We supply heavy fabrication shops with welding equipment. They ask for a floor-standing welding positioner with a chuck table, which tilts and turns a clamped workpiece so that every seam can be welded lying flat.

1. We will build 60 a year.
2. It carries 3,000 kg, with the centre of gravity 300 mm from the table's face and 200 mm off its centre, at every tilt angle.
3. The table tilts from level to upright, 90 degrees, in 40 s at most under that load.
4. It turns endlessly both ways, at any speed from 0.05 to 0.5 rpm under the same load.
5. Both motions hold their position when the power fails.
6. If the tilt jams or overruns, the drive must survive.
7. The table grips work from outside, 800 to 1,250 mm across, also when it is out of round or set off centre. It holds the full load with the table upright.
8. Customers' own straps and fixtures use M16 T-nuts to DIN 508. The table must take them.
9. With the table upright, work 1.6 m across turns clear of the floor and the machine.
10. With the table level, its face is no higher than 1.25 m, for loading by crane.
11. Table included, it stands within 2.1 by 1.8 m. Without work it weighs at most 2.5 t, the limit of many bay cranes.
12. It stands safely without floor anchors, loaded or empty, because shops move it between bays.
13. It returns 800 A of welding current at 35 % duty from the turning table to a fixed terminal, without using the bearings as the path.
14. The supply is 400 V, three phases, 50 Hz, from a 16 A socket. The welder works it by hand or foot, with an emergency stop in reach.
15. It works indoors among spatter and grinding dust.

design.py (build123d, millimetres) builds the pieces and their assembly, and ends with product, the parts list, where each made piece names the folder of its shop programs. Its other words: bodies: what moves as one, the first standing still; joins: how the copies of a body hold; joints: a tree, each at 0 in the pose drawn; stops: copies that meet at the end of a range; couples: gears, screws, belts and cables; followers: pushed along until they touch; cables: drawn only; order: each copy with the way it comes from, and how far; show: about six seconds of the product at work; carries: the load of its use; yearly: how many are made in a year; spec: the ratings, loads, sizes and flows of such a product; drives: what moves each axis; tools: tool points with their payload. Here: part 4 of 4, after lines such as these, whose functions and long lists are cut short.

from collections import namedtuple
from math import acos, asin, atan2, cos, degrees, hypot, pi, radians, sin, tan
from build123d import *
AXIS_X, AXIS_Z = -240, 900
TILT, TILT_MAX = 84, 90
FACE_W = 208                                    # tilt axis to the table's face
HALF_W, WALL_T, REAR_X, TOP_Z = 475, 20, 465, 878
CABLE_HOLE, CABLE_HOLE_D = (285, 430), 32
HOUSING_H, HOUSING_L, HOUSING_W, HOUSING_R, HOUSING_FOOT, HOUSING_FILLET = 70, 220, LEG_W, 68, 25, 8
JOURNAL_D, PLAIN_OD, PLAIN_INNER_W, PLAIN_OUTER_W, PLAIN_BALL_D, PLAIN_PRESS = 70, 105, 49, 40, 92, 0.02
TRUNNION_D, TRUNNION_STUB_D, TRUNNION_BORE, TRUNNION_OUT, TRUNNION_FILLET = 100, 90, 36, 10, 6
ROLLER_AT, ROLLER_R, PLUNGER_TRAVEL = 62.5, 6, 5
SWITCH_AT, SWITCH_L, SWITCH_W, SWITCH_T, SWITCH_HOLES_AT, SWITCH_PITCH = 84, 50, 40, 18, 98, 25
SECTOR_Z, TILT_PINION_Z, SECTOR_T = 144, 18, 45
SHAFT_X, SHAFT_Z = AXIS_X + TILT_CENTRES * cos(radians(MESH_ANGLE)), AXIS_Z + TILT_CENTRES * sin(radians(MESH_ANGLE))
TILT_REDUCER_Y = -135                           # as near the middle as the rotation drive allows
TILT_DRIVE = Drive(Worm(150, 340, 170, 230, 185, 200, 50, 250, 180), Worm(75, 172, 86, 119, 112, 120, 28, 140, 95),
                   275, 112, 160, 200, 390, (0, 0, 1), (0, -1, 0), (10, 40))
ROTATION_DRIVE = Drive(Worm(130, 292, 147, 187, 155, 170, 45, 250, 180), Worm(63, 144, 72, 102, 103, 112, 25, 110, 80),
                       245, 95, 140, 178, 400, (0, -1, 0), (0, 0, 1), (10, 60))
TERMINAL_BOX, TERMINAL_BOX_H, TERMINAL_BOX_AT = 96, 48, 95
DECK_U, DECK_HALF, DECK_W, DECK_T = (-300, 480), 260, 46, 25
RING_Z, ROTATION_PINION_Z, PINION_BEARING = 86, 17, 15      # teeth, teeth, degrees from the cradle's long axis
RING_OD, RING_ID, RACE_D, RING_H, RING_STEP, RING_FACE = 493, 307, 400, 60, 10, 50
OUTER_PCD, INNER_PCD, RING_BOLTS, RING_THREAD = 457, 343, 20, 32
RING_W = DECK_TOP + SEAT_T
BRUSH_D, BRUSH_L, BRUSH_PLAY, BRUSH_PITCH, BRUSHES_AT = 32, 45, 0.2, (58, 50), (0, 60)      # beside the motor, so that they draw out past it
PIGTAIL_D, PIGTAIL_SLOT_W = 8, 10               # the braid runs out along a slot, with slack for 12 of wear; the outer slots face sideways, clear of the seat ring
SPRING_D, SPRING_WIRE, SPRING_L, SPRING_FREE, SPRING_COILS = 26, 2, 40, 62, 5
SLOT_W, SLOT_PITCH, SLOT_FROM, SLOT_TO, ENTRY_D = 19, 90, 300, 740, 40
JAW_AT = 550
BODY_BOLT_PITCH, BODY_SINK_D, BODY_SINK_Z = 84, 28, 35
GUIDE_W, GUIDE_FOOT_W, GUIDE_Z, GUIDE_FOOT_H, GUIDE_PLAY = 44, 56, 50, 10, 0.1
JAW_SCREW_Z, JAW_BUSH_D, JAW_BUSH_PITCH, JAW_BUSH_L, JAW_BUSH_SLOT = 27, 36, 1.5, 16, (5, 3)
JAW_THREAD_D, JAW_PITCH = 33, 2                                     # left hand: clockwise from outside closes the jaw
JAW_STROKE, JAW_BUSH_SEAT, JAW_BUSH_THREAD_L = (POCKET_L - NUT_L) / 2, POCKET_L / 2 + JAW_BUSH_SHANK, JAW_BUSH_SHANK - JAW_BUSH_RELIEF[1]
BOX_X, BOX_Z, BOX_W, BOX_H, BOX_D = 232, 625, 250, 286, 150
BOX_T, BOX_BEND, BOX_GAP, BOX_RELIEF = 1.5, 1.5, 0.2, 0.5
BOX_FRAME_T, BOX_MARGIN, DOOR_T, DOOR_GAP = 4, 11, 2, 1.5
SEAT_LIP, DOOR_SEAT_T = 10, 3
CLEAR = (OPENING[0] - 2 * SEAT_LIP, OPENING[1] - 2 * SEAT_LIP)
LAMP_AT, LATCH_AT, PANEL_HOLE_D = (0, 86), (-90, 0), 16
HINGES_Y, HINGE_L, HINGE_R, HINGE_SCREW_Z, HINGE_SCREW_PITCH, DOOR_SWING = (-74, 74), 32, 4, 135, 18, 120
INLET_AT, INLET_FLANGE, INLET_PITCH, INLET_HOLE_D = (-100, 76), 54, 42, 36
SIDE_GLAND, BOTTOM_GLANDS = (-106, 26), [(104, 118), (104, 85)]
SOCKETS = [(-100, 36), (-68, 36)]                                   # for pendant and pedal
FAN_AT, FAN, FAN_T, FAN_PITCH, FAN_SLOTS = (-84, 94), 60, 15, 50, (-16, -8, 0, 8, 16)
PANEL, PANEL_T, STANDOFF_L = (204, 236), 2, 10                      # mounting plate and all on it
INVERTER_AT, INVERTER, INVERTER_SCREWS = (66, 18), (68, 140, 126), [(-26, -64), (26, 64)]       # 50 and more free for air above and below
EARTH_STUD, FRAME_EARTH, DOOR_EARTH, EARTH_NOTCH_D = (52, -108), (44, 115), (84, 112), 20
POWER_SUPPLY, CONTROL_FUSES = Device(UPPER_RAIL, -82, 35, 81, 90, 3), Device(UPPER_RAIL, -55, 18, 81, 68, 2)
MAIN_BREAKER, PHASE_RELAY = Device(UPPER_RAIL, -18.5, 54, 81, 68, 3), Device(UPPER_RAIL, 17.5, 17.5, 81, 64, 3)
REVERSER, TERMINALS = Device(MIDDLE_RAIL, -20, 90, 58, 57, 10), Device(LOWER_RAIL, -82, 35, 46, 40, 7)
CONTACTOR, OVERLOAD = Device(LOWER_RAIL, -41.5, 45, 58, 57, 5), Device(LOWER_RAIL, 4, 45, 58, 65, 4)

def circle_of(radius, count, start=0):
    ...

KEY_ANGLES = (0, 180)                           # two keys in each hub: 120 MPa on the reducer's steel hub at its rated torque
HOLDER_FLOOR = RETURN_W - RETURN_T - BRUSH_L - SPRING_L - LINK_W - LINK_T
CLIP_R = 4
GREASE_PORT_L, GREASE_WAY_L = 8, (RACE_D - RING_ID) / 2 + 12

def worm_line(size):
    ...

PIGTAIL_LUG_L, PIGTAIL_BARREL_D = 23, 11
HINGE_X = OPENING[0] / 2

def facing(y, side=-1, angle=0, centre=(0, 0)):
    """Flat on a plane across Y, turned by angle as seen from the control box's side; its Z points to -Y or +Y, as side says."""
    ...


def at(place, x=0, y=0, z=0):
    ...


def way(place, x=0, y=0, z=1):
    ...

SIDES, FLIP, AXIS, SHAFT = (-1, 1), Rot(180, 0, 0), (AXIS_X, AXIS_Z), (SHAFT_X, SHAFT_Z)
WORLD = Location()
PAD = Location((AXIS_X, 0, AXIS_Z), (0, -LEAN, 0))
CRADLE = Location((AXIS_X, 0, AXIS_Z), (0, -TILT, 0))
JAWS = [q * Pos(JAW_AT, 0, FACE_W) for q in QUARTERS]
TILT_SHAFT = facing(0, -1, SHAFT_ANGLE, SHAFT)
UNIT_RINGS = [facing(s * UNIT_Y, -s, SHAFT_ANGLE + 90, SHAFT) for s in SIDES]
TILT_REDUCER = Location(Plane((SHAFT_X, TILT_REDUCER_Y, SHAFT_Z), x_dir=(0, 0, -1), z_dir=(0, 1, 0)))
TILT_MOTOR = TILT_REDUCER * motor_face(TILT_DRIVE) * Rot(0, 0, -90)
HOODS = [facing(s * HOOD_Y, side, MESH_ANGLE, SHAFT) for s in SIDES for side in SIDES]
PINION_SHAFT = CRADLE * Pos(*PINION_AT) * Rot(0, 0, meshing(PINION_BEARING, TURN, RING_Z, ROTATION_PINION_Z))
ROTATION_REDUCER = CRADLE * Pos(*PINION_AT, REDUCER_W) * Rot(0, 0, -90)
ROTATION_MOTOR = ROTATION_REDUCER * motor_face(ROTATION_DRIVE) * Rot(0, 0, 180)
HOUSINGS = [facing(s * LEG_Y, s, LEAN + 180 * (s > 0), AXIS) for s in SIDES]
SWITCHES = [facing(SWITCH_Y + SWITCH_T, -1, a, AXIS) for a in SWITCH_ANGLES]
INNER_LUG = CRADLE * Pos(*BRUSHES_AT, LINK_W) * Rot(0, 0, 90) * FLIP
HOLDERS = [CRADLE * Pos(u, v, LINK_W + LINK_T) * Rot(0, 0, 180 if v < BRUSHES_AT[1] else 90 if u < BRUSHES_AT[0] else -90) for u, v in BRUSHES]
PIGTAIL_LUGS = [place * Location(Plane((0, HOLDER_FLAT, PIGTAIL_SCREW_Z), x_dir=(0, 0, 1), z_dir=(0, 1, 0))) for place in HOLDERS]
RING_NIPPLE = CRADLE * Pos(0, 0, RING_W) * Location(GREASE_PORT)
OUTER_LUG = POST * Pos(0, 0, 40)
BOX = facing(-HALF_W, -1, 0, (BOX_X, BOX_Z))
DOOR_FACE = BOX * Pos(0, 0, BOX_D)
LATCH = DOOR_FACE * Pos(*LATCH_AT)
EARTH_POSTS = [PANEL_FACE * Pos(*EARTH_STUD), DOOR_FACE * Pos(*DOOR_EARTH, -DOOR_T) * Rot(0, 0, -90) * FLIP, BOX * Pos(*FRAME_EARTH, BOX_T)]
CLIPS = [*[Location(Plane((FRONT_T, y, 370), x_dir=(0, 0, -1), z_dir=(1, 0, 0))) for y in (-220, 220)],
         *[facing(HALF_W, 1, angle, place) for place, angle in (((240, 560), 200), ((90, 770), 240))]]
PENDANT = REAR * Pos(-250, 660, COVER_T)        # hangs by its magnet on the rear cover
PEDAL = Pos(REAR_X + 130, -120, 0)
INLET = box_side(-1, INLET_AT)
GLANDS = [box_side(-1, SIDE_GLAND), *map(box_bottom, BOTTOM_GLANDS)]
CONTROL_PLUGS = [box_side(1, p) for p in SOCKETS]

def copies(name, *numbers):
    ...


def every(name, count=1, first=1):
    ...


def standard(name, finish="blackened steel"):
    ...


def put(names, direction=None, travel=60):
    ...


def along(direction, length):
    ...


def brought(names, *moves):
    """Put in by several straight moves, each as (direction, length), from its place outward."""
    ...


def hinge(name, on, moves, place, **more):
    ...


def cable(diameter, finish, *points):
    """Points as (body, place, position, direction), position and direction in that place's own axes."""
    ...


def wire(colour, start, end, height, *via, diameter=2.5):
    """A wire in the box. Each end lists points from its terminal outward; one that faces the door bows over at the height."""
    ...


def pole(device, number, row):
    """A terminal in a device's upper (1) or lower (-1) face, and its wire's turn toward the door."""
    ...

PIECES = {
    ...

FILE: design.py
    "Sector dowel": standard("ISO2338 16x65", "steel"), "Reducer dowel": standard("ISO2338 12x40", "steel"),
    **{name: standard(size, "zinc steel") for name, size in {
        "Top cover screw": "ISO7380 M6x12", "Rear cover screw": "ISO7380 M6x12", "Guard screw": "ISO7380 M6x12", "Box screw": "ISO7380 M8x16",
        "Latch screw": "ISO7380 M5x8", "Plate screw": "ISO7380 M5x8", "Hinge screw": "ISO7380 M4x6", "Rail screw": "ISO7380 M4x6",
        "Device screw": "ISO7380 M4x8", "Inlet screw": "ISO7380 M4x12", "Fan screw": "ISO7380 M4x16", "Holder nut": "ISO4032 M12",
        "Inlet nut": "ISO4032 M4", "Earth nut": "ISO4032 M6", "Earth stud": "STUD M6x16", "Insulator washer": "ISO7089 M8",
        "Terminal screw": "ISO4762 M12x25", "Lug screw": "ISO4762 M12x25", "Lug nut": "ISO4032 M12", "Earth screw": "ISO7380 M6x12",
        "Hood screw": "ISO7380 M4x12", "Arm washer": "ISO7089 M8", "Bearing unit washer": "ISO7089 M16", "Housing washer": "ISO7089 M16", "Pigtail screw": "ISO7380 M8x12",
        "Standoff": "STANDOFF M5x10", "Clinch nut": "CLINCH M4", "Plate nut": "CLINCH M4", "Hood nut": "CLINCH M4"}.items()},
}
for name, piece in PIECES.items():
    if "bought" not in piece:
        piece["folder"] = name.lower().replace(" ", "_")

X, Y, Z = (1, 0, 0), (0, 1, 0), (0, 0, 1)
FRONT, NEAR, BELOW = along(X, -1), along(Y, -1), along(Z, -1)
OUT, IN, NORMAL = way(CRADLE), way(CRADLE, 0, 0, -1), way(PAD)
WALLS = ["Near side plate-1", "Far side plate-1"]
TILT_PARTS, ROTATION_PARTS = ([f"{axis} {part}-1" for part in ("reducer case", "reducer wheel", "reducer worm", "motor stator", "motor rotor")] for axis in ("Tilt", "Rotation"))
ON_RAILS = [["Power supply-1", "Control fuses-1", "Main breaker-1", "Phase relay-1"], ["Reversing contactors-1"], ["Terminals-1", "Contactor-1", "Overload relay-1"]]

# The brushes slide in their holders on their springs, and a jaw body is moved along its slots when its screws are slack;
# both are listed with what carries them
BODIES = {
    "frame": ["Near side plate-1"],
    "cradle": ["Deck-1", *every("Cheek", 2), *every("End wall", 2), *every("Cradle rib", 2), "Seat ring-1", *every("Trunnion", 2), *every("Trunnion screw", 12),
               *every("Trunnion bearing inner ring", 2), *every("Sector", 2), *every("Sector screw", 12), *every("Sector dowel", 4), *every("Stop pin", 4),
               "Limit cam-1", *every("Cam screw", 3), "Bearing boss-1", *every("Boss screw", 4), "Roller bearing outer ring-1", "Pinion guard-1", *every("Guard screw", 2),
               "Rotation reducer case-1", "Rotation motor stator-1", "Reducer plate-1", *every("Rotation reducer screw", 8), *every("Reducer plate screw", 4), *every("Reducer dowel", 2),
               "Slewing inner ring-1", "Ring nipple-1", *every("Inner ring screw", RING_BOLTS), *every("Insulator", 2), *every("Insulator washer", 4), *every("Insulator screw", 4),
               "Link plate-1", *every("Brush holder", 4), *every("Brush spring", 4), *every("Brush", 4), *every("Pigtail lug", 4), *every("Pigtail screw", 4),
               *every("Holder nut", 4), *every("Link screw", 4), "Lug screw-1", "Lug nut-1", "Cable lug-1", *every("Cable bush", 4)],
    "table": ["Face plate-1", "Slewing outer ring-1", *every("Outer ring screw", RING_BOLTS), "Return ring-1", *every("Return ring screw", 4),
              *every("Jaw body", 4), *every("Jaw bush", 8), *every("T nut", 16), *every("Jaw body screw", 16)],
    "tilt shaft": ["Tilt shaft-1", "Tilt reducer wheel-1", *every("Tilt reducer key", 2), *every("Pinion key", 4), *every("Tilt pinion", 2), *every("Pinion set screw", 2),
                   *every("Bearing unit ring", 2), *every("Bearing set screw", 2)],
    "tilt worm": ["Tilt reducer worm-1", "Torque limiter-1"], "tilt rotor": ["Tilt motor rotor-1"],
    "pinion shaft": ["Pinion shaft-1", "Rotation reducer wheel-1", "Rotation key-1", "Roller bearing inner ring-1", "Circlip-1", "End washer-1", "End screw-1"],
    "rotation worm": ["Rotation reducer worm-1"], "rotation rotor": ["Rotation motor rotor-1"],
    **{f"jaw {n}": [f"Jaw-{n}", f"Jaw nut-{n}"] for n in range(1, 5)}, **{f"jaw screw {n}": [f"Jaw screw-{n}"] for n in range(1, 5)},
    **{f"plunger {n}": [f"Switch plunger-{n}"] for n in (1, 2)},
    "door": ["Door-1", "Door gasket-1", *every("Hinge door leaf", 2), "Lamp-1", "Latch body-1", *every("Panel nut", 2),
             "Door stud-1", "Earth lock washer-2", "Earth lug-2", "Earth nut-2"],
    "latch": ["Latch barrel-1", "Latch cam-1", "Latch screw-1"],
}

# Frame and cradle are MAG welded; the box is TIG and spot welded.
JOINS = [
    *[[wall, other, "weld"] for n, wall in enumerate(WALLS, 1) for other in
      [*every("Leg bar", 2, 2 * n - 1), "Front wall-1", "Drive plate-1", *every("Drive rib", 2), "Drive back-1",
       *[f"{name}-{n}" for name in ("Leg nose", "Gusset", "Lifting hook", "Front foot", "Rear foot", "Bearing pad", "Trunnion pad")]]],
    *[[f"Bearing pad-{n}", other, "weld"] for n in (1, 2) for other in (f"Stop block-{n}", "Drive plate-1")],
    *[[rib, other, "weld"] for rib in every("Drive rib", 2) for other in ("Drive plate-1", "Drive back-1")],
    *[[web, other, "weld"] for web in every("Drive web", 2) for other in ("Drive plate-1", *every("Drive rib", 2))],
    *[[f"Leg web-{n}", other, "weld"] for n in (1, 2) for other in
      [*every("Leg bar", 2, 2 * n - 1), f"Leg nose-{n}", f"Front foot-{n}", f"Rear foot-{n}", "Front wall-1", "Cross member-1"]],
    *[["Deck-1", other, "weld"] for other in [*every("Cheek", 2), *every("End wall", 2), *every("Cradle rib", 2), "Seat ring-1"]],
    *[[f"Cheek-{n}", other, "weld"] for n in (1, 2) for other in [*every("End wall", 2), *every("Cradle rib", 2)]],
    ["Box frame-1", "Door seat-1", "weld"], ["Box frame-1", "Box shell-1", "weld"], *[["Door-1", leaf, "weld"] for leaf in every("Hinge door leaf", 2)],
    ["Door stud-1", "Door-1", "weld"], *[[f"Cable clip-{n}", "Front wall-1" if n < 3 else WALLS[1], "weld"] for n in range(1, 5)],
    ["Door gasket-1", "Door-1", "glue"], ["Pendant-1", "Rear cover-1", "magnet"],
    ["Supply plug-1", "Inlet-1", "press"],          # pushed onto sprung contacts and kept by the inlet's catch
    *[[f"Cable bush-{n}", f"Trunnion-{2 - n % 2}", "press"] for n in range(1, 5)],
    *[[f"Hood nut-{n}", f"Hood half-{(n + 1) // 2}", "press"] for n in range(1, 9)], *[[nut, "Mounting plate-1", "press"] for nut in every("Plate nut", 8)],
    *[[f"Trunnion bearing {ring} ring-{n}", f"{seat}-{n}", "press"] for n in (1, 2) for ring, seat in (("outer", "Trunnion housing"), ("inner", "Trunnion"))],
    *[[f"{pin}-{n}", f"{seat}-{(n + 1) // 2}", "press"] for n in range(1, 5) for pin, seat in (("Sector dowel", "Cheek"), ("Stop pin", "Sector"))],
    ["Roller bearing inner ring-1", "Pinion shaft-1", "press"], *[[dowel, "Deck-1", "press"] for dowel in every("Reducer dowel", 2)],
    *[[part, "Box shell-1", "press"] for part in [*every("Standoff", 4), *every("Clinch nut", 4)]],
    ["Earth stud-1", "Mounting plate-1", "press"], *[[part, f"Rail-{n}", "clamp"] for n, row in enumerate(ON_RAILS, 1) for part in row],
]

JOINTS = [
    hinge("tilt", "frame", "cradle", facing(0, -1, 0, AXIS), range=[-TILT, TILT_MAX - TILT]),
    hinge("rotation", "cradle", "table", CRADLE * Pos(0, 0, RING_W + RING_H / 2)),
    hinge("tilt shaft", "frame", "tilt shaft", TILT_SHAFT),
    hinge("tilt worm", "frame", "tilt worm", TILT_REDUCER * worm_line(TILT_DRIVE.main)),
    hinge("tilt rotor", "frame", "tilt rotor", TILT_MOTOR),
    hinge("pinion shaft", "cradle", "pinion shaft", PINION_SHAFT),
    hinge("rotation worm", "cradle", "rotation worm", ROTATION_REDUCER * worm_line(ROTATION_DRIVE.main)),
    hinge("rotation rotor", "cradle", "rotation rotor", ROTATION_MOTOR),
    *[hinge(f"jaw screw {n}", "table", f"jaw screw {n}", place * Pos(0, 0, JAW_SCREW_Z) * Rot(0, 90, 0), range=[s * 360 * JAW_STROKE / JAW_PITCH for s in SIDES])
      for n, place in enumerate(JAWS, 1)],
    *[{"name": f"jaw {n}", "type": "slide", "on": "table", "moves": f"jaw {n}", "at": at(place, 0, 0, GUIDE_Z), "axis": way(place, 1, 0, 0), "range": [-JAW_STROKE, JAW_STROKE]}
      for n, place in enumerate(JAWS, 1)],
    *[{"name": f"plunger {n}", "type": "slide", "on": "frame", "moves": f"plunger {n}", "at": at(place, SWITCH_AT, 0, SWITCH_T / 2), "axis": way(place, 1, 0, 0), "range": [0, PLUNGER_TRAVEL]}
      for n, place in enumerate(SWITCHES, 1)],
    hinge("door", "frame", "door", DOOR_FACE * Pos(HINGE_X, 0, HINGE_R) * Rot(-90, 0, 0), range=[0, DOOR_SWING], after={"latch": 90}, holds_by="hand"),
    hinge("latch", "door", "latch", LATCH, range=[0, 90], holds_by=["Latch cam-1", "Door seat-1"]),
]

COUPLES = [
    {"follows": "tilt shaft", "drive": "tilt", "ratio": -SECTOR_Z / TILT_PINION_Z, "between": ["Tilt pinion-1", "Sector-1"]},
    {"follows": "pinion shaft", "drive": "rotation", "ratio": -RING_Z / ROTATION_PINION_Z, "between": ["Pinion shaft-1", "Slewing outer ring-1"]},
    *[couple for axis, shaft, drive in (("Tilt", "tilt shaft", TILT_DRIVE), ("Rotation", "pinion shaft", ROTATION_DRIVE)) for couple in (
        {"follows": f"{axis.lower()} worm", "drive": shaft, "ratio": drive.ratios[1], "between": [f"{axis} reducer worm-1", f"{axis} reducer wheel-1"], "unit": True},
        {"follows": f"{axis.lower()} rotor", "drive": f"{axis.lower()} worm", "ratio": drive.ratios[0], "between": [f"{axis} motor rotor-1", f"{axis} reducer worm-1"], "unit": True})],
    *[{"follows": f"jaw {n}", "drive": f"jaw screw {n}", "ratio": JAW_PITCH / 360, "left": True, "between": [f"Jaw nut-{n}", f"Jaw screw-{n}"]} for n in range(1, 5)],
]


def side_steps(n):
    inward = Y if n == 1 else NEAR
    return [put(WALLS[n - 1]), put(f"Leg nose-{n}", inward), put(every("Leg bar", 2, 2 * n - 1), inward), put(f"Leg web-{n}", inward),
            put([f"Front foot-{n}", f"Rear foot-{n}"], BELOW), put(f"Gusset-{n}", (-0.6, 0, 0.8)), put(f"Lifting hook-{n}", along(inward, -1)),
            put(f"Bearing pad-{n}", inward), put(f"Stop block-{n}", inward), put(f"Trunnion pad-{n}", NORMAL)]


def trunnion_steps(n):
    out = NEAR if n == 1 else Y
    return [put(f"Trunnion-{n}", out), put(every("Trunnion screw", 6, 6 * n - 5), out),
            {"group": f"sector {n}", "steps": [put(f"Sector-{n}"), put(every("Stop pin", 2, 2 * n - 1), out)]}, put(f"@sector {n}", out, 220),
            put(every("Sector screw", 6, 6 * n - 5), out, 90),
            {"group": f"housing {n}", "steps": [put(f"Trunnion housing-{n}"), put([f"Trunnion bearing {ring} ring-{n}" for ring in ("outer", "inner")], along(out, -1), 80),
                                                put(f"Grease nipple-{n}", NORMAL, 20)]},
            put(f"@housing {n}", out, 100)]


def holder_steps(n):
    side = way(HOLDERS[n - 1], 0, 1, 0)
    return [{"group": f"holder {n}", "steps": [put(f"Brush holder-{n}"), put(f"Brush spring-{n}", OUT, 90), put(f"Brush-{n}", OUT),
                                               put(f"Pigtail lug-{n}", side, 20), put(f"Pigtail screw-{n}", side, 20)]},
            put(f"@holder {n}", OUT)]


def pinion_steps(n):
    out, key = NEAR if n == 1 else Y, way(TILT_SHAFT, 1, 0, 0)
    return [put(f"Pinion key-{2 * n - 1}", key, 20), put(f"Pinion key-{2 * n}", along(key, -1), 20), put(f"Tilt pinion-{n}", out, 170), put(f"Pinion set screw-{n}", key, 25),
            put([f"Bearing unit housing-{n}", f"Bearing unit ring-{n}"], out, 80), put(f"Bearing set screw-{n}", way(UNIT_RINGS[n - 1], 1, 0, 0), 15)]


def hood_steps(n):
    out, upward, back = NEAR if n == 1 else Y, way(HOODS[0], 0, 1, 0), way(HOODS[0], 1, 0, 0)
    halves = [{"group": f"hood {k}", "steps": [put(f"Hood half-{k}"), put(every("Hood nut", 2, 2 * k - 1), along(back, -1), 20)]} for k in (2 * n - 1, 2 * n)]
    arm_way = [(out, 60), (BELOW, 330), (X, 500)] if n == 1 else [(out, -52), (Z, 500)]
    return [brought(f"Hood arm-{n}", *arm_way), put(every("Arm washer", 2, 2 * n - 1), X, 20), put(every("Arm screw", 2, 2 * n - 1), X, 40),
            *halves, brought(f"@hood {2 * n - 1}", (upward, 130), (Z, 400)), brought(f"@hood {2 * n}", (upward, -130), (out, 112), ((0.6, 0, -0.8), 300), (X, 500)),
            brought(every("Hood screw", 4, 4 * n - 3), (back, 20), (out, 60), (Z, 500))]


def jaw_steps(n):
    outward, inward = way(JAWS[n - 1], 1, 0, 0), way(JAWS[n - 1], -1, 0, 0)
    nuts = [brought(every("T nut", 2, 4 * n - 3 + 2 * k), (outward, SLOT_TO - JAW_AT - s * BODY_BOLT_PITCH / 2), (OUT, 60)) for k, s in enumerate(SIDES)]
    return [*nuts, {"group": f"jaw {n}", "steps": [put(f"Jaw body-{n}"), put(f"Jaw-{n}", outward, 130), put(f"Jaw nut-{n}", IN, 80), put(f"Jaw bush-{2 * n - 1}", inward, 30),
                                                   put(f"Jaw screw-{n}", outward, 130), put(f"Jaw bush-{2 * n}", outward, 30)]},
            put(f"@jaw {n}", OUT, 40), put(every("Jaw body screw", 4, 4 * n - 3), OUT, 110)]


# The frame's trunnion pads are milled after its last weld. So is the cradle: the seat for the slewing ring, from it the deck's dowel holes, then both cheeks in line.
# The tilt shaft is bolted in its bearing units first, and the reducer shimmed to it. With the cradle hung and its housings shimmed for backlash, the sectors
# are turned on the trunnions' flanges until both meshes bear, and screwed tight; only then are the cheeks drilled and reamed, through the sectors' dowel holes.
# Weldments are painted before anything is screwed to them; cables are drawn in before their lugs are crimped.
ORDER = [
    {"group": "near side", "steps": side_steps(1)}, {"group": "far side", "steps": side_steps(2)},
    {"group": "drive box", "steps": [put("Drive plate-1"), put(every("Drive rib", 2), X), put(every("Drive web", 2), X), put("Drive back-1", X)]},
    put("@near side"), put("Front wall-1", Y, 100), put("Cross member-1", Y, 100), put("@drive box", Y, 100), put("@far side", Y, 150),
    put(every("Cable clip", 2), X, 20), put(every("Cable clip", 2, 3), Y, 20),
    {"group": "tilt drive", "steps": [
        put("Tilt shaft-1"), *[put(f"Tilt reducer key-{n}", way(TILT_SHAFT * Rot(0, 0, angle), 1, 0, 0), 20) for n, angle in enumerate(KEY_ANGLES, 1)],
        put([*TILT_PARTS, "Torque limiter-1"], NEAR, 400), *pinion_steps(1), *pinion_steps(2)]},
    brought("@tilt drive", (FRONT, 10), (Z, 800)),
    *[brought(every(f"Bearing unit {part}", 2, first), (inward, 46), (aside, room), (Z, 500))
      for part, room in (("washer", 10), ("screw", 25)) for first, inward, aside in ((1, Y, FRONT), (3, Y, X), (5, NEAR, FRONT), (7, NEAR, X))],
    put(copies("Foot shim", 2, 4), Z, 400), brought("Foot shim-1", (BELOW, 50), (NEAR, 100), (BELOW, 120), (X, 200)), brought("Foot shim-3", (BELOW, 50), (Y, 100), (BELOW, 120), (X, 200)),
    put(every("Foot washer", 4), X, 100), put(every("Tilt reducer screw", 4), X, 140),
    *[brought(every(f"Tilt reducer {part}", 2, first), (FRONT, room), (out, 45), (Z, 500)) for part, room in (("washer", 32), ("nut", 29)) for first, out in ((1, NEAR), (3, Y))],
    {"group": "cradle", "steps": [
        put("Deck-1"), put("Seat ring-1", OUT), put([*every("End wall", 2), *every("Cradle rib", 2)], IN), put("Cheek-1", NEAR), put("Cheek-2", Y),
        put("Pinion guard-1", OUT, 100), put(every("Guard screw", 2), OUT, 20), *trunnion_steps(1), *trunnion_steps(2),
        put("Limit cam-1", Y), put(every("Cam screw", 3), Y, 30), put(copies("Cable bush", 1, 4), Y, 30), put(copies("Cable bush", 2, 3), NEAR, 30),
        {"group": "table", "steps": [
            put("Face plate-1"), put("Return ring-1", IN), put(every("Return ring screw", 4), IN, 30),
            put(["Slewing outer ring-1", "Slewing inner ring-1"], IN), put(every("Outer ring screw", RING_BOLTS), IN, 100), brought("Ring nipple-1", (way(RING_NIPPLE), 10), (IN, 80))]},
        put("@table", OUT, 150), put(every("Inner ring screw", RING_BOLTS), IN, 90),
        put(every("Insulator", 2), IN, 100), put(every("Insulator washer", 4), IN, 40), put(every("Insulator screw", 4), IN, 40),
        {"group": "rotation drive", "steps": [
            put(ROTATION_PARTS), put("Reducer plate-1", OUT), put(every("Rotation reducer screw", 8), OUT), put("Bearing boss-1", OUT), put(every("Boss screw", 4), OUT),
            {"group": "pinion", "steps": [put("Pinion shaft-1"), put(["Roller bearing inner ring-1", "Roller bearing outer ring-1"], IN, 250), put("Circlip-1", IN, 230),
                                          put("Rotation key-1", way(PINION_SHAFT, 1, 0, 0), 20)]},
            put("@pinion", OUT, 260), put("End washer-1", IN, 30), put("End screw-1", IN)]},
        put("@rotation drive", IN, 400), put(every("Reducer plate screw", 4), IN), put(every("Reducer dowel", 2), IN),
        {"group": "brushes", "steps": [
            put("Link plate-1"), put("Lug screw-1", OUT, 40), *[step for n in range(1, 5) for step in holder_steps(n)],
            put(every("Holder nut", 4), IN, 30), put("Cable lug-1", IN), put("Lug nut-1", IN, 30)]},
        put("@brushes", IN, 400), put(every("Link screw", 4), IN, 40)]},
    put(every("Housing shim", 2), NORMAL), put("@cradle", NORMAL, 900),
    *[brought(every(f"Housing {part}", 2, first), (NORMAL, 55), (out, 450)) for part in ("washer", "screw") for first, out in ((1, NEAR), (3, Y))],
    put(every("Sector dowel", 2), NEAR, 250), put(every("Sector dowel", 2, 3), Y, 250),
    *hood_steps(1), *hood_steps(2),
    *[step for n in range(1, 5) for step in jaw_steps(n)],
    put("Switch plate-1", Y), put(every("Switch plate washer", 2), Y, 20), put(every("Switch plate screw", 2), Y, 30),
    *[put([f"Limit switch-{n}", f"Switch plunger-{n}"], Y) for n in (1, 2)], put(every("Switch screw", 4), Y, 35),
    put("Terminal post-1", Y, 30), put("Cable lug-2", Y), put("Terminal screw-1", Y, 30), put("Grommet-1", NEAR, 40), put("Grommet-2", Y, 40),
    {"group": "box", "steps": [
        put("Box shell-1"), put(every("Standoff", 4), Y, 20), put(every("Clinch nut", 4), FRONT, 10),
        {"group": "box front", "steps": [put("Box frame-1"), put("Door seat-1", Y, 20)]}, put("@box front", NEAR, 30),
        put("Gland-1", FRONT, 20), put(every("Gland", 2, 2), BELOW, 20), put(every("Control plug", 2), X, 20),
        brought("Gland nut-1", (X, 40), (NEAR, 150)), brought(every("Gland nut", 2, 2), (Z, 130), (FRONT, 30), (NEAR, 100)), brought(every("Gland nut", 2, 4), (FRONT, 40), (NEAR, 150)),
        put("Inlet-1", FRONT, 30), put(every("Inlet screw", 4), FRONT, 20), brought(every("Inlet nut", 4), (X, 40), (Z, 30), (NEAR, 120)),
        brought("Fan-1", (FRONT, 40), (NEAR, 120)), put("Fan filter-1", X, 20), put(every("Fan screw", 4), X, 25)]},
    put("@box", NEAR), put(every("Box screw", 4), NEAR, 25),
    put("Earth lock washer-3", NEAR, 160), brought("Earth lug-3", (NEAR, 20), (BELOW, 30), (NEAR, 140)), put("Earth screw-1", NEAR, 160),
    {"group": "switchgear", "steps": [
        put("Mounting plate-1"), put(["Earth stud-1", *every("Plate nut", 8)], Y, 20), put(every("Rail", 3), NEAR, 20), put(every("Rail screw", 6), NEAR, 20),
        *[put(part, FRONT, 210) for row in ON_RAILS for part in row[::-1]],
        put("Inverter-1", NEAR, 100), put(every("Device screw", 2), NEAR, 20),
        *[put(f"Earth {part}-1", NEAR, 130) for part in ("lock washer", "lug", "nut")]]},
    put("@switchgear", NEAR, 170), put(every("Plate screw", 4), NEAR, 20),
    {"group": "door", "steps": [
        put("Door-1"), put("Door stud-1", Y, 20), *[put(f"Earth {part}-2", Y, 20) for part in ("lock washer", "lug", "nut")],
        *[put([f"Hinge door leaf-{n}", f"Hinge box leaf-{n}"], NEAR, 40) for n in (1, 2)], put("Door gasket-1", Y, 30),
        put("Lamp-1", NEAR, 50), put(["Latch body-1", "Latch barrel-1"], NEAR, 20), put(every("Panel nut", 2), Y, 45), put("Latch cam-1", Y, 10), put("Latch screw-1", Y, 15)]},
    {"put": ["@door"], "turn": {"at": at(DOOR_FACE, -CLEAR[0] / 2, 0, -BOX_FRAME_T - DOOR_SEAT_T), "axis": list(Z), "angle": -3}, "path": [[10, -0.4, 0], [0, -80, 0]]},
    put(every("Hinge screw", 4), X, 12), put(["Supply plug-1", "Plug gland-1"], FRONT, 50),
    put("Rear cover-1", X), put(every("Rear cover screw", 8), X, 20), put("Top cover-1", Z), put(every("Top cover screw", 4), Z, 20),
    put("Pendant-1", X), put("Stop button-1", X, 30), put("Pedal-1", Z),
]

RUBBER, AHEAD = "black rubber", Z
MOTOR_GLAND = lambda drive: (drive.motor_d / 2 + TERMINAL_BOX_H / 2, 0, TERMINAL_BOX_AT - TERMINAL_BOX / 2 - 22)
on_frame = lambda point, direction: ("frame", WORLD, point, direction)
on_cradle = lambda point, direction: ("cradle", CRADLE, point, direction)
in_box = lambda body, point, direction: (body, BOX, point, direction)
in_clip = lambda k: [("frame", CLIPS[k], (0, y, CLIP_R), Y) for y in (-8, 8)]
through_wall = lambda side, dz: [on_frame((CABLE_HOLE[0], side * (HALF_W - WALL_T / 2) + dy, CABLE_HOLE[1] + dz), Y) for dy in (-14, 14)]

PHASES, EARTH, DC = ("brown", "black", "grey"), "#9bb52a", "blue"
CORES, PLATE_Z = circle_of(3.5, 4, 45), STANDOFF_L + PANEL_T
MOTOR_CORES = [*CORES, (-4.8, 0), (4.8, 0)]
INLET_PINS = [[((20 - BOX_W / 2, INLET_AT[0] + 3 * y, INLET_AT[1] + 3 * z), X), ((-92 - z, INLET_AT[0] + 3 * y, INLET_AT[1] + 3 * z + 14), Z)] for y, z in CORES]

ROTATION_CORES = [[((9 - BOX_W / 2, SIDE_GLAND[0] + y, SIDE_GLAND[1] + z), X), ((-106, SIDE_GLAND[0] - 12 + y, SIDE_GLAND[1] + z), NEAR),
                   ((-96 + 5 * k, -134, 44), Z)] for k, (y, z) in enumerate(MOTOR_CORES)]
TILT_CORES, LIMIT_CORES = ([[((at_x + x, 9 - BOX_H / 2, at_z + z), Y), ((at_x + x - 12, -122, at_z + z), FRONT)] for x, z in MOTOR_CORES] for at_x, at_z in BOTTOM_GLANDS)
PEDAL_PINS, PENDANT_PINS = ([[((BOX_W / 2 - 12, at_y + y, at_z + z), FRONT), ((102 - 4 * k, at_y + y, at_z + z + 11), Z)] for k, (y, z) in enumerate(circle_of(5, 6))]
                            for at_y, at_z in SOCKETS)
STOP_IN, STOP_OUT, RESET, *TILT_BUTTONS, SPEED = PENDANT_PINS
INVERTER_FACE = INVERTER_AT[1] - INVERTER[1] / 2 + 12
INVERTER_IN, INVERTER_OUT, INVERTER_CONTROL = ([[((x + 7 * k, INVERTER_FACE, z), NEAR), ((x + 7 * k + 12 * side, INVERTER_FACE - 14 - 3 * k, z), (side, -0.2, 0))] for k in range(4)]
                                               for x, z, side in ((38, 98, -1), (70, 108, -1), (44, 124, 1)))
EARTH_LUG = [((EARTH_STUD[0], EARTH_STUD[1] + 11, z), Z) for z in (PLATE_Z + 11, 70)]
FRAME_LUG = [((FRAME_EARTH[0], FRAME_EARTH[1] + 11, BOX_T + 11), Z)]
FAN_LEADS = [[((BOX_W / 2 - BOX_T - FAN_T, FAN_AT[0] + 20, FAN_AT[1] + z), FRONT)] for z in (22, 25)]
AUXILIARY, COIL, SECOND = 3, 4, 5               # poles of a contactor; those of the pair's second one follow from 5
PLUS, ZERO = pole(PHASE_RELAY, 0, -1), pole(TERMINALS, 6, 1)
past_inverter = lambda height: [((22, y, height), Y) for y in (-40, -10)]

# Rails: 400 V, three phases, 16 A, from the inlet through the main breaker and the main contactor;
#   24 V DC, 1.25 A, from the power supply behind the control fuses, which limits its own current, for coils, fan, lamp and pendant: 0.5 A in all.
# Stop circuit, in series: phase relay, overload relay, the tilt motor's thermal switch, the stop button, then the reset button beside the main contactor's
#   own make contact, and its coil. When it opens, both drives stop and both brakes close until reset; with the phases in the wrong order nothing starts.
# Tilt motor, 5 A, and its brake: the reversing pair and the overload relay; a 7-core cable of 1.5 mm2 through the near wall.
#   Each coil of the pair is fed from behind the stop button through its button, its limit switch and the other contactor's break contact.
# Limit switches: one 4-core cable through both walls.
# Rotation motor, 2.8 A: the inverter, which also guards it against overload; its fan and brake: two phases from behind the main contactor; a screened 7-core cable through the near trunnion.
# Pendant and pedal: the two rear sockets. The cores from each to the inverter's inputs run in one screened lead.
# Earth: from the inlet to the mounting plate's stud, and from there to inverter, power supply and both motors, to box and frame, and on to the door.
# Welding return, 800 A at 35 % duty: table, return ring, four brushes, their pigtails of 35 mm2, holders, link plate, 185 mm2 through the far trunnion, terminal post.
CABLES = [
    cable(9, "#6b605c plastic", ("frame", INLET, (0, 0, 86), AHEAD), on_frame((-6, -556, 490), (0.1, -0.1, -1)), on_frame((36, -560, 340), (0.1, 0, -1)),
          on_frame((0, -560, 200), (-0.55, 0, -1)), on_frame((-96, -560, 72), (-0.2, 0, -1)), on_frame((-55, -566, 12), (1, -0.15, -0.35)), on_frame((0, -576, 4.5), (1, -0.2, 0))),
    cable(12, RUBBER, ("frame", GLANDS[0], (0, 0, -9), AHEAD), ("frame", GLANDS[0], (0, 0, 26), AHEAD), on_frame((-55, -520, 566), (-1, -0.2, 0.55)),
          on_frame((-172, -546, 640), (-1, -0.2, 0.9)), on_frame((AXIS_X, -566, 830), Z), on_cradle((0, -HALF_W - TRUNNION_OUT - 15, 0), Y), on_cradle((0, -DECK_HALF + 30, 0), Y),
          on_cradle((15, -125, -10), (0.35, 1, -0.15)), on_cradle((62, -66, -36), (1, 0.55, -0.55)), on_cradle((92, -54, -76), (0, 0.05, -1)),
          ("cradle", ROTATION_MOTOR, MOTOR_GLAND(ROTATION_DRIVE), AHEAD)),
    cable(12, RUBBER, ("frame", GLANDS[1], (0, 0, -9), AHEAD), ("frame", GLANDS[1], (0, 0, 26), AHEAD), on_frame((318, -562, 414), (-0.6, 0.8, 0)), *through_wall(-1, -5),
          on_frame((190, -330, 392), (-0.8, 1, -0.4)), on_frame((SHAFT_X - 110, TILT_REDUCER_Y - 30, 352), Y), ("frame", TILT_MOTOR, MOTOR_GLAND(TILT_DRIVE), AHEAD)),
    cable(8, RUBBER, ("frame", GLANDS[2], (0, 0, -9), AHEAD), ("frame", GLANDS[2], (0, 0, 26), AHEAD), on_frame((314, -536, 430), (-0.75, 0.65, 0)), *through_wall(-1, 7),
          on_frame((170, -380, 425), (-1, 0.5, -0.25)), *in_clip(0), *in_clip(1), on_frame((150, 398, 430), (1, 0.4, 0.1)), *through_wall(1, 0),
          on_frame((276, 508, 480), (-0.35, -0.1, 1)), *in_clip(2), *in_clip(3), ("frame", SWITCHES[1], (SWITCH_AT + SWITCH_L, 8, SWITCH_T / 2), FRONT)),
    cable(6, RUBBER, ("frame", SWITCHES[1], (SWITCH_AT + SWITCH_L, -8, SWITCH_T / 2), X), on_frame((-120, 500, 775), (-0.85, 0, -0.55)),
          ("frame", SWITCHES[0], (SWITCH_AT + SWITCH_L, 0, SWITCH_T / 2), FRONT)),
    cable(8, RUBBER, ("frame", CONTROL_PLUGS[1], (0, 0, 44), AHEAD), on_frame((494, -450, 540), (0.1, 1, -0.4)), on_frame((494, -300, 470), Y),
          ("frame", PENDANT, (0, -132, 26), Y)),
    cable(7, RUBBER, ("frame", CONTROL_PLUGS[0], (0, 0, 44), AHEAD), on_frame((486, -450, 505), (0.1, 1, -0.6)), on_frame((490, -300, 200), (0, 0.3, -1)),
          on_frame((515, -150, 24), (0.8, 0.6, -0.1)), ("frame", PEDAL, (0, 0, 20), X)),
    cable(22, "#b5481c plastic", ("cradle", INNER_LUG, (78, 0, 14), X), on_cradle((0, DECK_HALF - 20, 0), Y), on_cradle((0, HALF_W + TRUNNION_OUT + 20, 0), Y),
          on_frame((AXIS_X, 600, 790), BELOW), on_frame((-190, 555, 640), (0.6, -0.3, -0.7)), ("frame", OUTER_LUG, (78, 0, 14), FRONT)),
    *[cable(PIGTAIL_D, "copper", ("cradle", holder, (0, BRUSH_D / 2 - 2, HOLDER_FLOOR + SPRING_L + 8), Y), ("cradle", holder, (0, 36, 78), BELOW),
            ("cradle", holder, (0, 20, 54), (0, -0.3, -1)), ("cradle", lug, (PIGTAIL_LUG_L, 0, PIGTAIL_BARREL_D / 2), FRONT)) for holder, lug in zip(HOLDERS, PIGTAIL_LUGS)],
    *[lead for k, colour in enumerate(PHASES) for lead in (
        wire(colour, INLET_PINS[k], pole(MAIN_BREAKER, k, -1), 112 + 3 * k), wire(colour, pole(MAIN_BREAKER, k, 1), pole(CONTACTOR, k, 1), 102 + 3 * k),
        wire(colour, pole(MAIN_BREAKER, k, 1), pole(PHASE_RELAY, k, 1), 76 + 4 * k, diameter=2),
        wire(colour, pole(CONTACTOR, k, -1), INVERTER_IN[k], 98 + 3 * k), wire(colour, pole(CONTACTOR, k, -1), pole(REVERSER, k, 1), 92 + 3 * k),
        wire(colour, pole(REVERSER, k, 1), pole(REVERSER, SECOND + k, 1), 72 + 4 * k), wire(colour, pole(REVERSER, k, -1), pole(REVERSER, SECOND + 2 - k, -1), 80 - 4 * k),
        wire(colour, pole(REVERSER, SECOND + k, -1), pole(OVERLOAD, k, 1), 70), wire(colour, pole(OVERLOAD, k, -1), TILT_CORES[k], 100 + 3 * k),
        wire(colour, INVERTER_OUT[k], pole(TERMINALS, k, 1), 105 + 3 * k), wire(colour, pole(TERMINALS, k, -1), ROTATION_CORES[k], 58))],
    *[wire(EARTH, EARTH_LUG, end, 114 - 3 * k) for k, end in enumerate((INLET_PINS[3], pole(TERMINALS, 3, 1), TILT_CORES[3], pole(POWER_SUPPLY, 2, -1), INVERTER_IN[3]))],
    wire(EARTH, pole(TERMINALS, 3, -1), ROTATION_CORES[3], 58),
    wire(EARTH, EARTH_LUG, FRAME_LUG, 104, *past_inverter(104), ((22, 80, 104), Y)),
    cable(2.5, f"{EARTH} plastic", ("door", EARTH_POSTS[1], (0, 11, 11), AHEAD), in_box("door", (88, 118, 112), (1, 0.2, -0.5)), in_box("frame", (104, 126, 84), BELOW),
          in_box("frame", (62, 128, 48), (-1, 0, -0.5)), in_box("frame", FRAME_LUG[0][0], BELOW)),
    *[wire(colour, start, end, height + 3 * k, diameter=2) for k, colour in enumerate(PHASES[:2]) for start, end, height in (
        (pole(MAIN_BREAKER, k, 1), pole(CONTROL_FUSES, k, 1), 78), (pole(CONTROL_FUSES, k, -1), pole(POWER_SUPPLY, k, -1), 86),
        (pole(REVERSER, SECOND + k, 1), pole(TERMINALS, 4 + k, 1), 88), (pole(TERMINALS, 4 + k, -1), ROTATION_CORES[4 + k], 58))],
    *[wire(DC, start, end, height, diameter=2) for start, end, height in (
        (pole(POWER_SUPPLY, 0, 1), PLUS, 124), (pole(POWER_SUPPLY, 1, 1), ZERO, 127),
        (pole(PHASE_RELAY, 2, -1), pole(OVERLOAD, AUXILIARY, 1), 94), (pole(OVERLOAD, AUXILIARY, -1), TILT_CORES[4], 110), (TILT_CORES[5], STOP_IN, 112),
        (STOP_OUT, pole(CONTACTOR, AUXILIARY, -1), 118), (pole(CONTACTOR, AUXILIARY, 1), pole(CONTACTOR, COIL, 1), 66), (RESET, pole(CONTACTOR, COIL, 1), 94),
        (pole(CONTACTOR, COIL, -1), ZERO, 88), (FAN_LEADS[1], ZERO, 119))],
    *[wire(DC, start, end, height + 3 * k, diameter=2) for k, (own, other) in enumerate(((0, SECOND), (SECOND, 0))) for start, end, height in (
        (TILT_BUTTONS[k], LIMIT_CORES[k], 80), (LIMIT_CORES[2 + k], pole(REVERSER, other + AUXILIARY, -1), 96),
        (pole(REVERSER, other + AUXILIARY, 1), pole(REVERSER, own + COIL, 1), 84), (pole(REVERSER, own + COIL, -1), ZERO, 86))],
    wire(DC, FAN_LEADS[0], PLUS, 116, ((40, -60, 116), FRONT), *past_inverter(116), diameter=2),
    wire("grey", SPEED, INVERTER_CONTROL[0], 124, diameter=4), wire("grey", PEDAL_PINS[0], INVERTER_CONTROL[1], 128, diameter=3),
    *[cable(2, f"{DC} plastic", in_box("door", (LAMP_AT[0] + d, LAMP_AT[1], BOX_D - 36), BELOW), in_box("door", (14 + d, 102, 98), (0.7, 0.7, 0)),
            in_box("door", (88, 116 + d, 132), X), in_box("frame", (110, 114 + d, 100), BELOW), in_box("frame", (70, 120 + d, 60), FRONT),
            in_box("frame", (20, 136 + d, 92), FRONT), in_box("frame", (-60, 136 + d, 92), FRONT), *[in_box("frame", p, along(out, -1)) for p, out in pole(POWER_SUPPLY, k, 1)[::-1]])
      for k, d in enumerate((-2, 2))],
]

product = {
    "name": "Two-axis welding positioner, 3 t, with four-jaw faceplate",
    "yearly": 60,
    "pieces": PIECES,
    "bodies": BODIES,
    "joins": JOINS,
    "joints": JOINTS,
    "couples": COUPLES,
    "stops": [{"joint": f"jaw {n}", "at": s * JAW_STROKE, "between": [f"Jaw nut-{n}", f"Jaw body-{n}"]} for n in range(1, 5) for s in SIDES],
    "followers": [{"joint": f"plunger {n}", "between": [f"Switch plunger-{n}", "Limit cam-1"], "toward": -1} for n in (1, 2)],
    # Tilt: 15 N m at 1400 rpm through 3200:1; the worms pass 44 %, the open gears 96 %; the rated load and friction take 18.8 kN m at most.
    #   The main worm takes 120 N m at that rating; the limiter slips at 135 to 165, or 23 to 28 kN m, before the motor stalls, and still holds the load on the brake.
    # Rotation: 7.5 N m through 3035:1, at 5 to 60 Hz; the worms pass 39 %. The main worm, 60:1 with a lead of 4.5 degrees, passes 46 %, and so holds an eccentric load.
    "drives": [{"joint": "tilt", "by": ["Tilt motor stator-1", "Tilt motor rotor-1"], "rated": 20270, "peak": 28000, "speed": 2.63, "brake": True},
               {"joint": "rotation", "by": ["Rotation motor stator-1", "Rotation motor rotor-1"], "rated": 8500, "peak": 12000, "speed": 3.3, "brake": True}],
    "tools": [{"on": "Face plate-1", "at": at(CRADLE, 0, 200, FACE_W + 300), "payload_kg": 3000}],
    "carries": [{"on": ["Face plate-1"], "newtons": 29400}],
    "cables": CABLES,
    "order": ORDER,
    "show": [{"move": {"tilt": -TILT}, "seconds": 1.5},
             {"move": {f"jaw screw {n}": -360 * 20 / JAW_PITCH for n in range(1, 5)}, "seconds": 1},
             {"move": {"tilt": 45 - TILT, "rotation": 60}, "seconds": 1.2},
             {"move": {"rotation": 270}, "seconds": 1.8, "steady": True},
             {"move": {"tilt": 0, "rotation": 360}, "seconds": 1.2}],
    "spec": {"grams": 2000000, "volts": 400, "watts": 3300,
             "flows": [*[{"of": "grease", "in": at(place, 0, HOUSING_R - 9), "out": at(place, 0, PLAIN_BALL_D / 2 + 2)} for place in HOUSINGS],
                       {"of": "grease", "in": at(RING_NIPPLE, 0, 0, 1 - GREASE_PORT_L), "out": at(RING_NIPPLE, 0, 0, 2 - GREASE_WAY_L)}]},
}
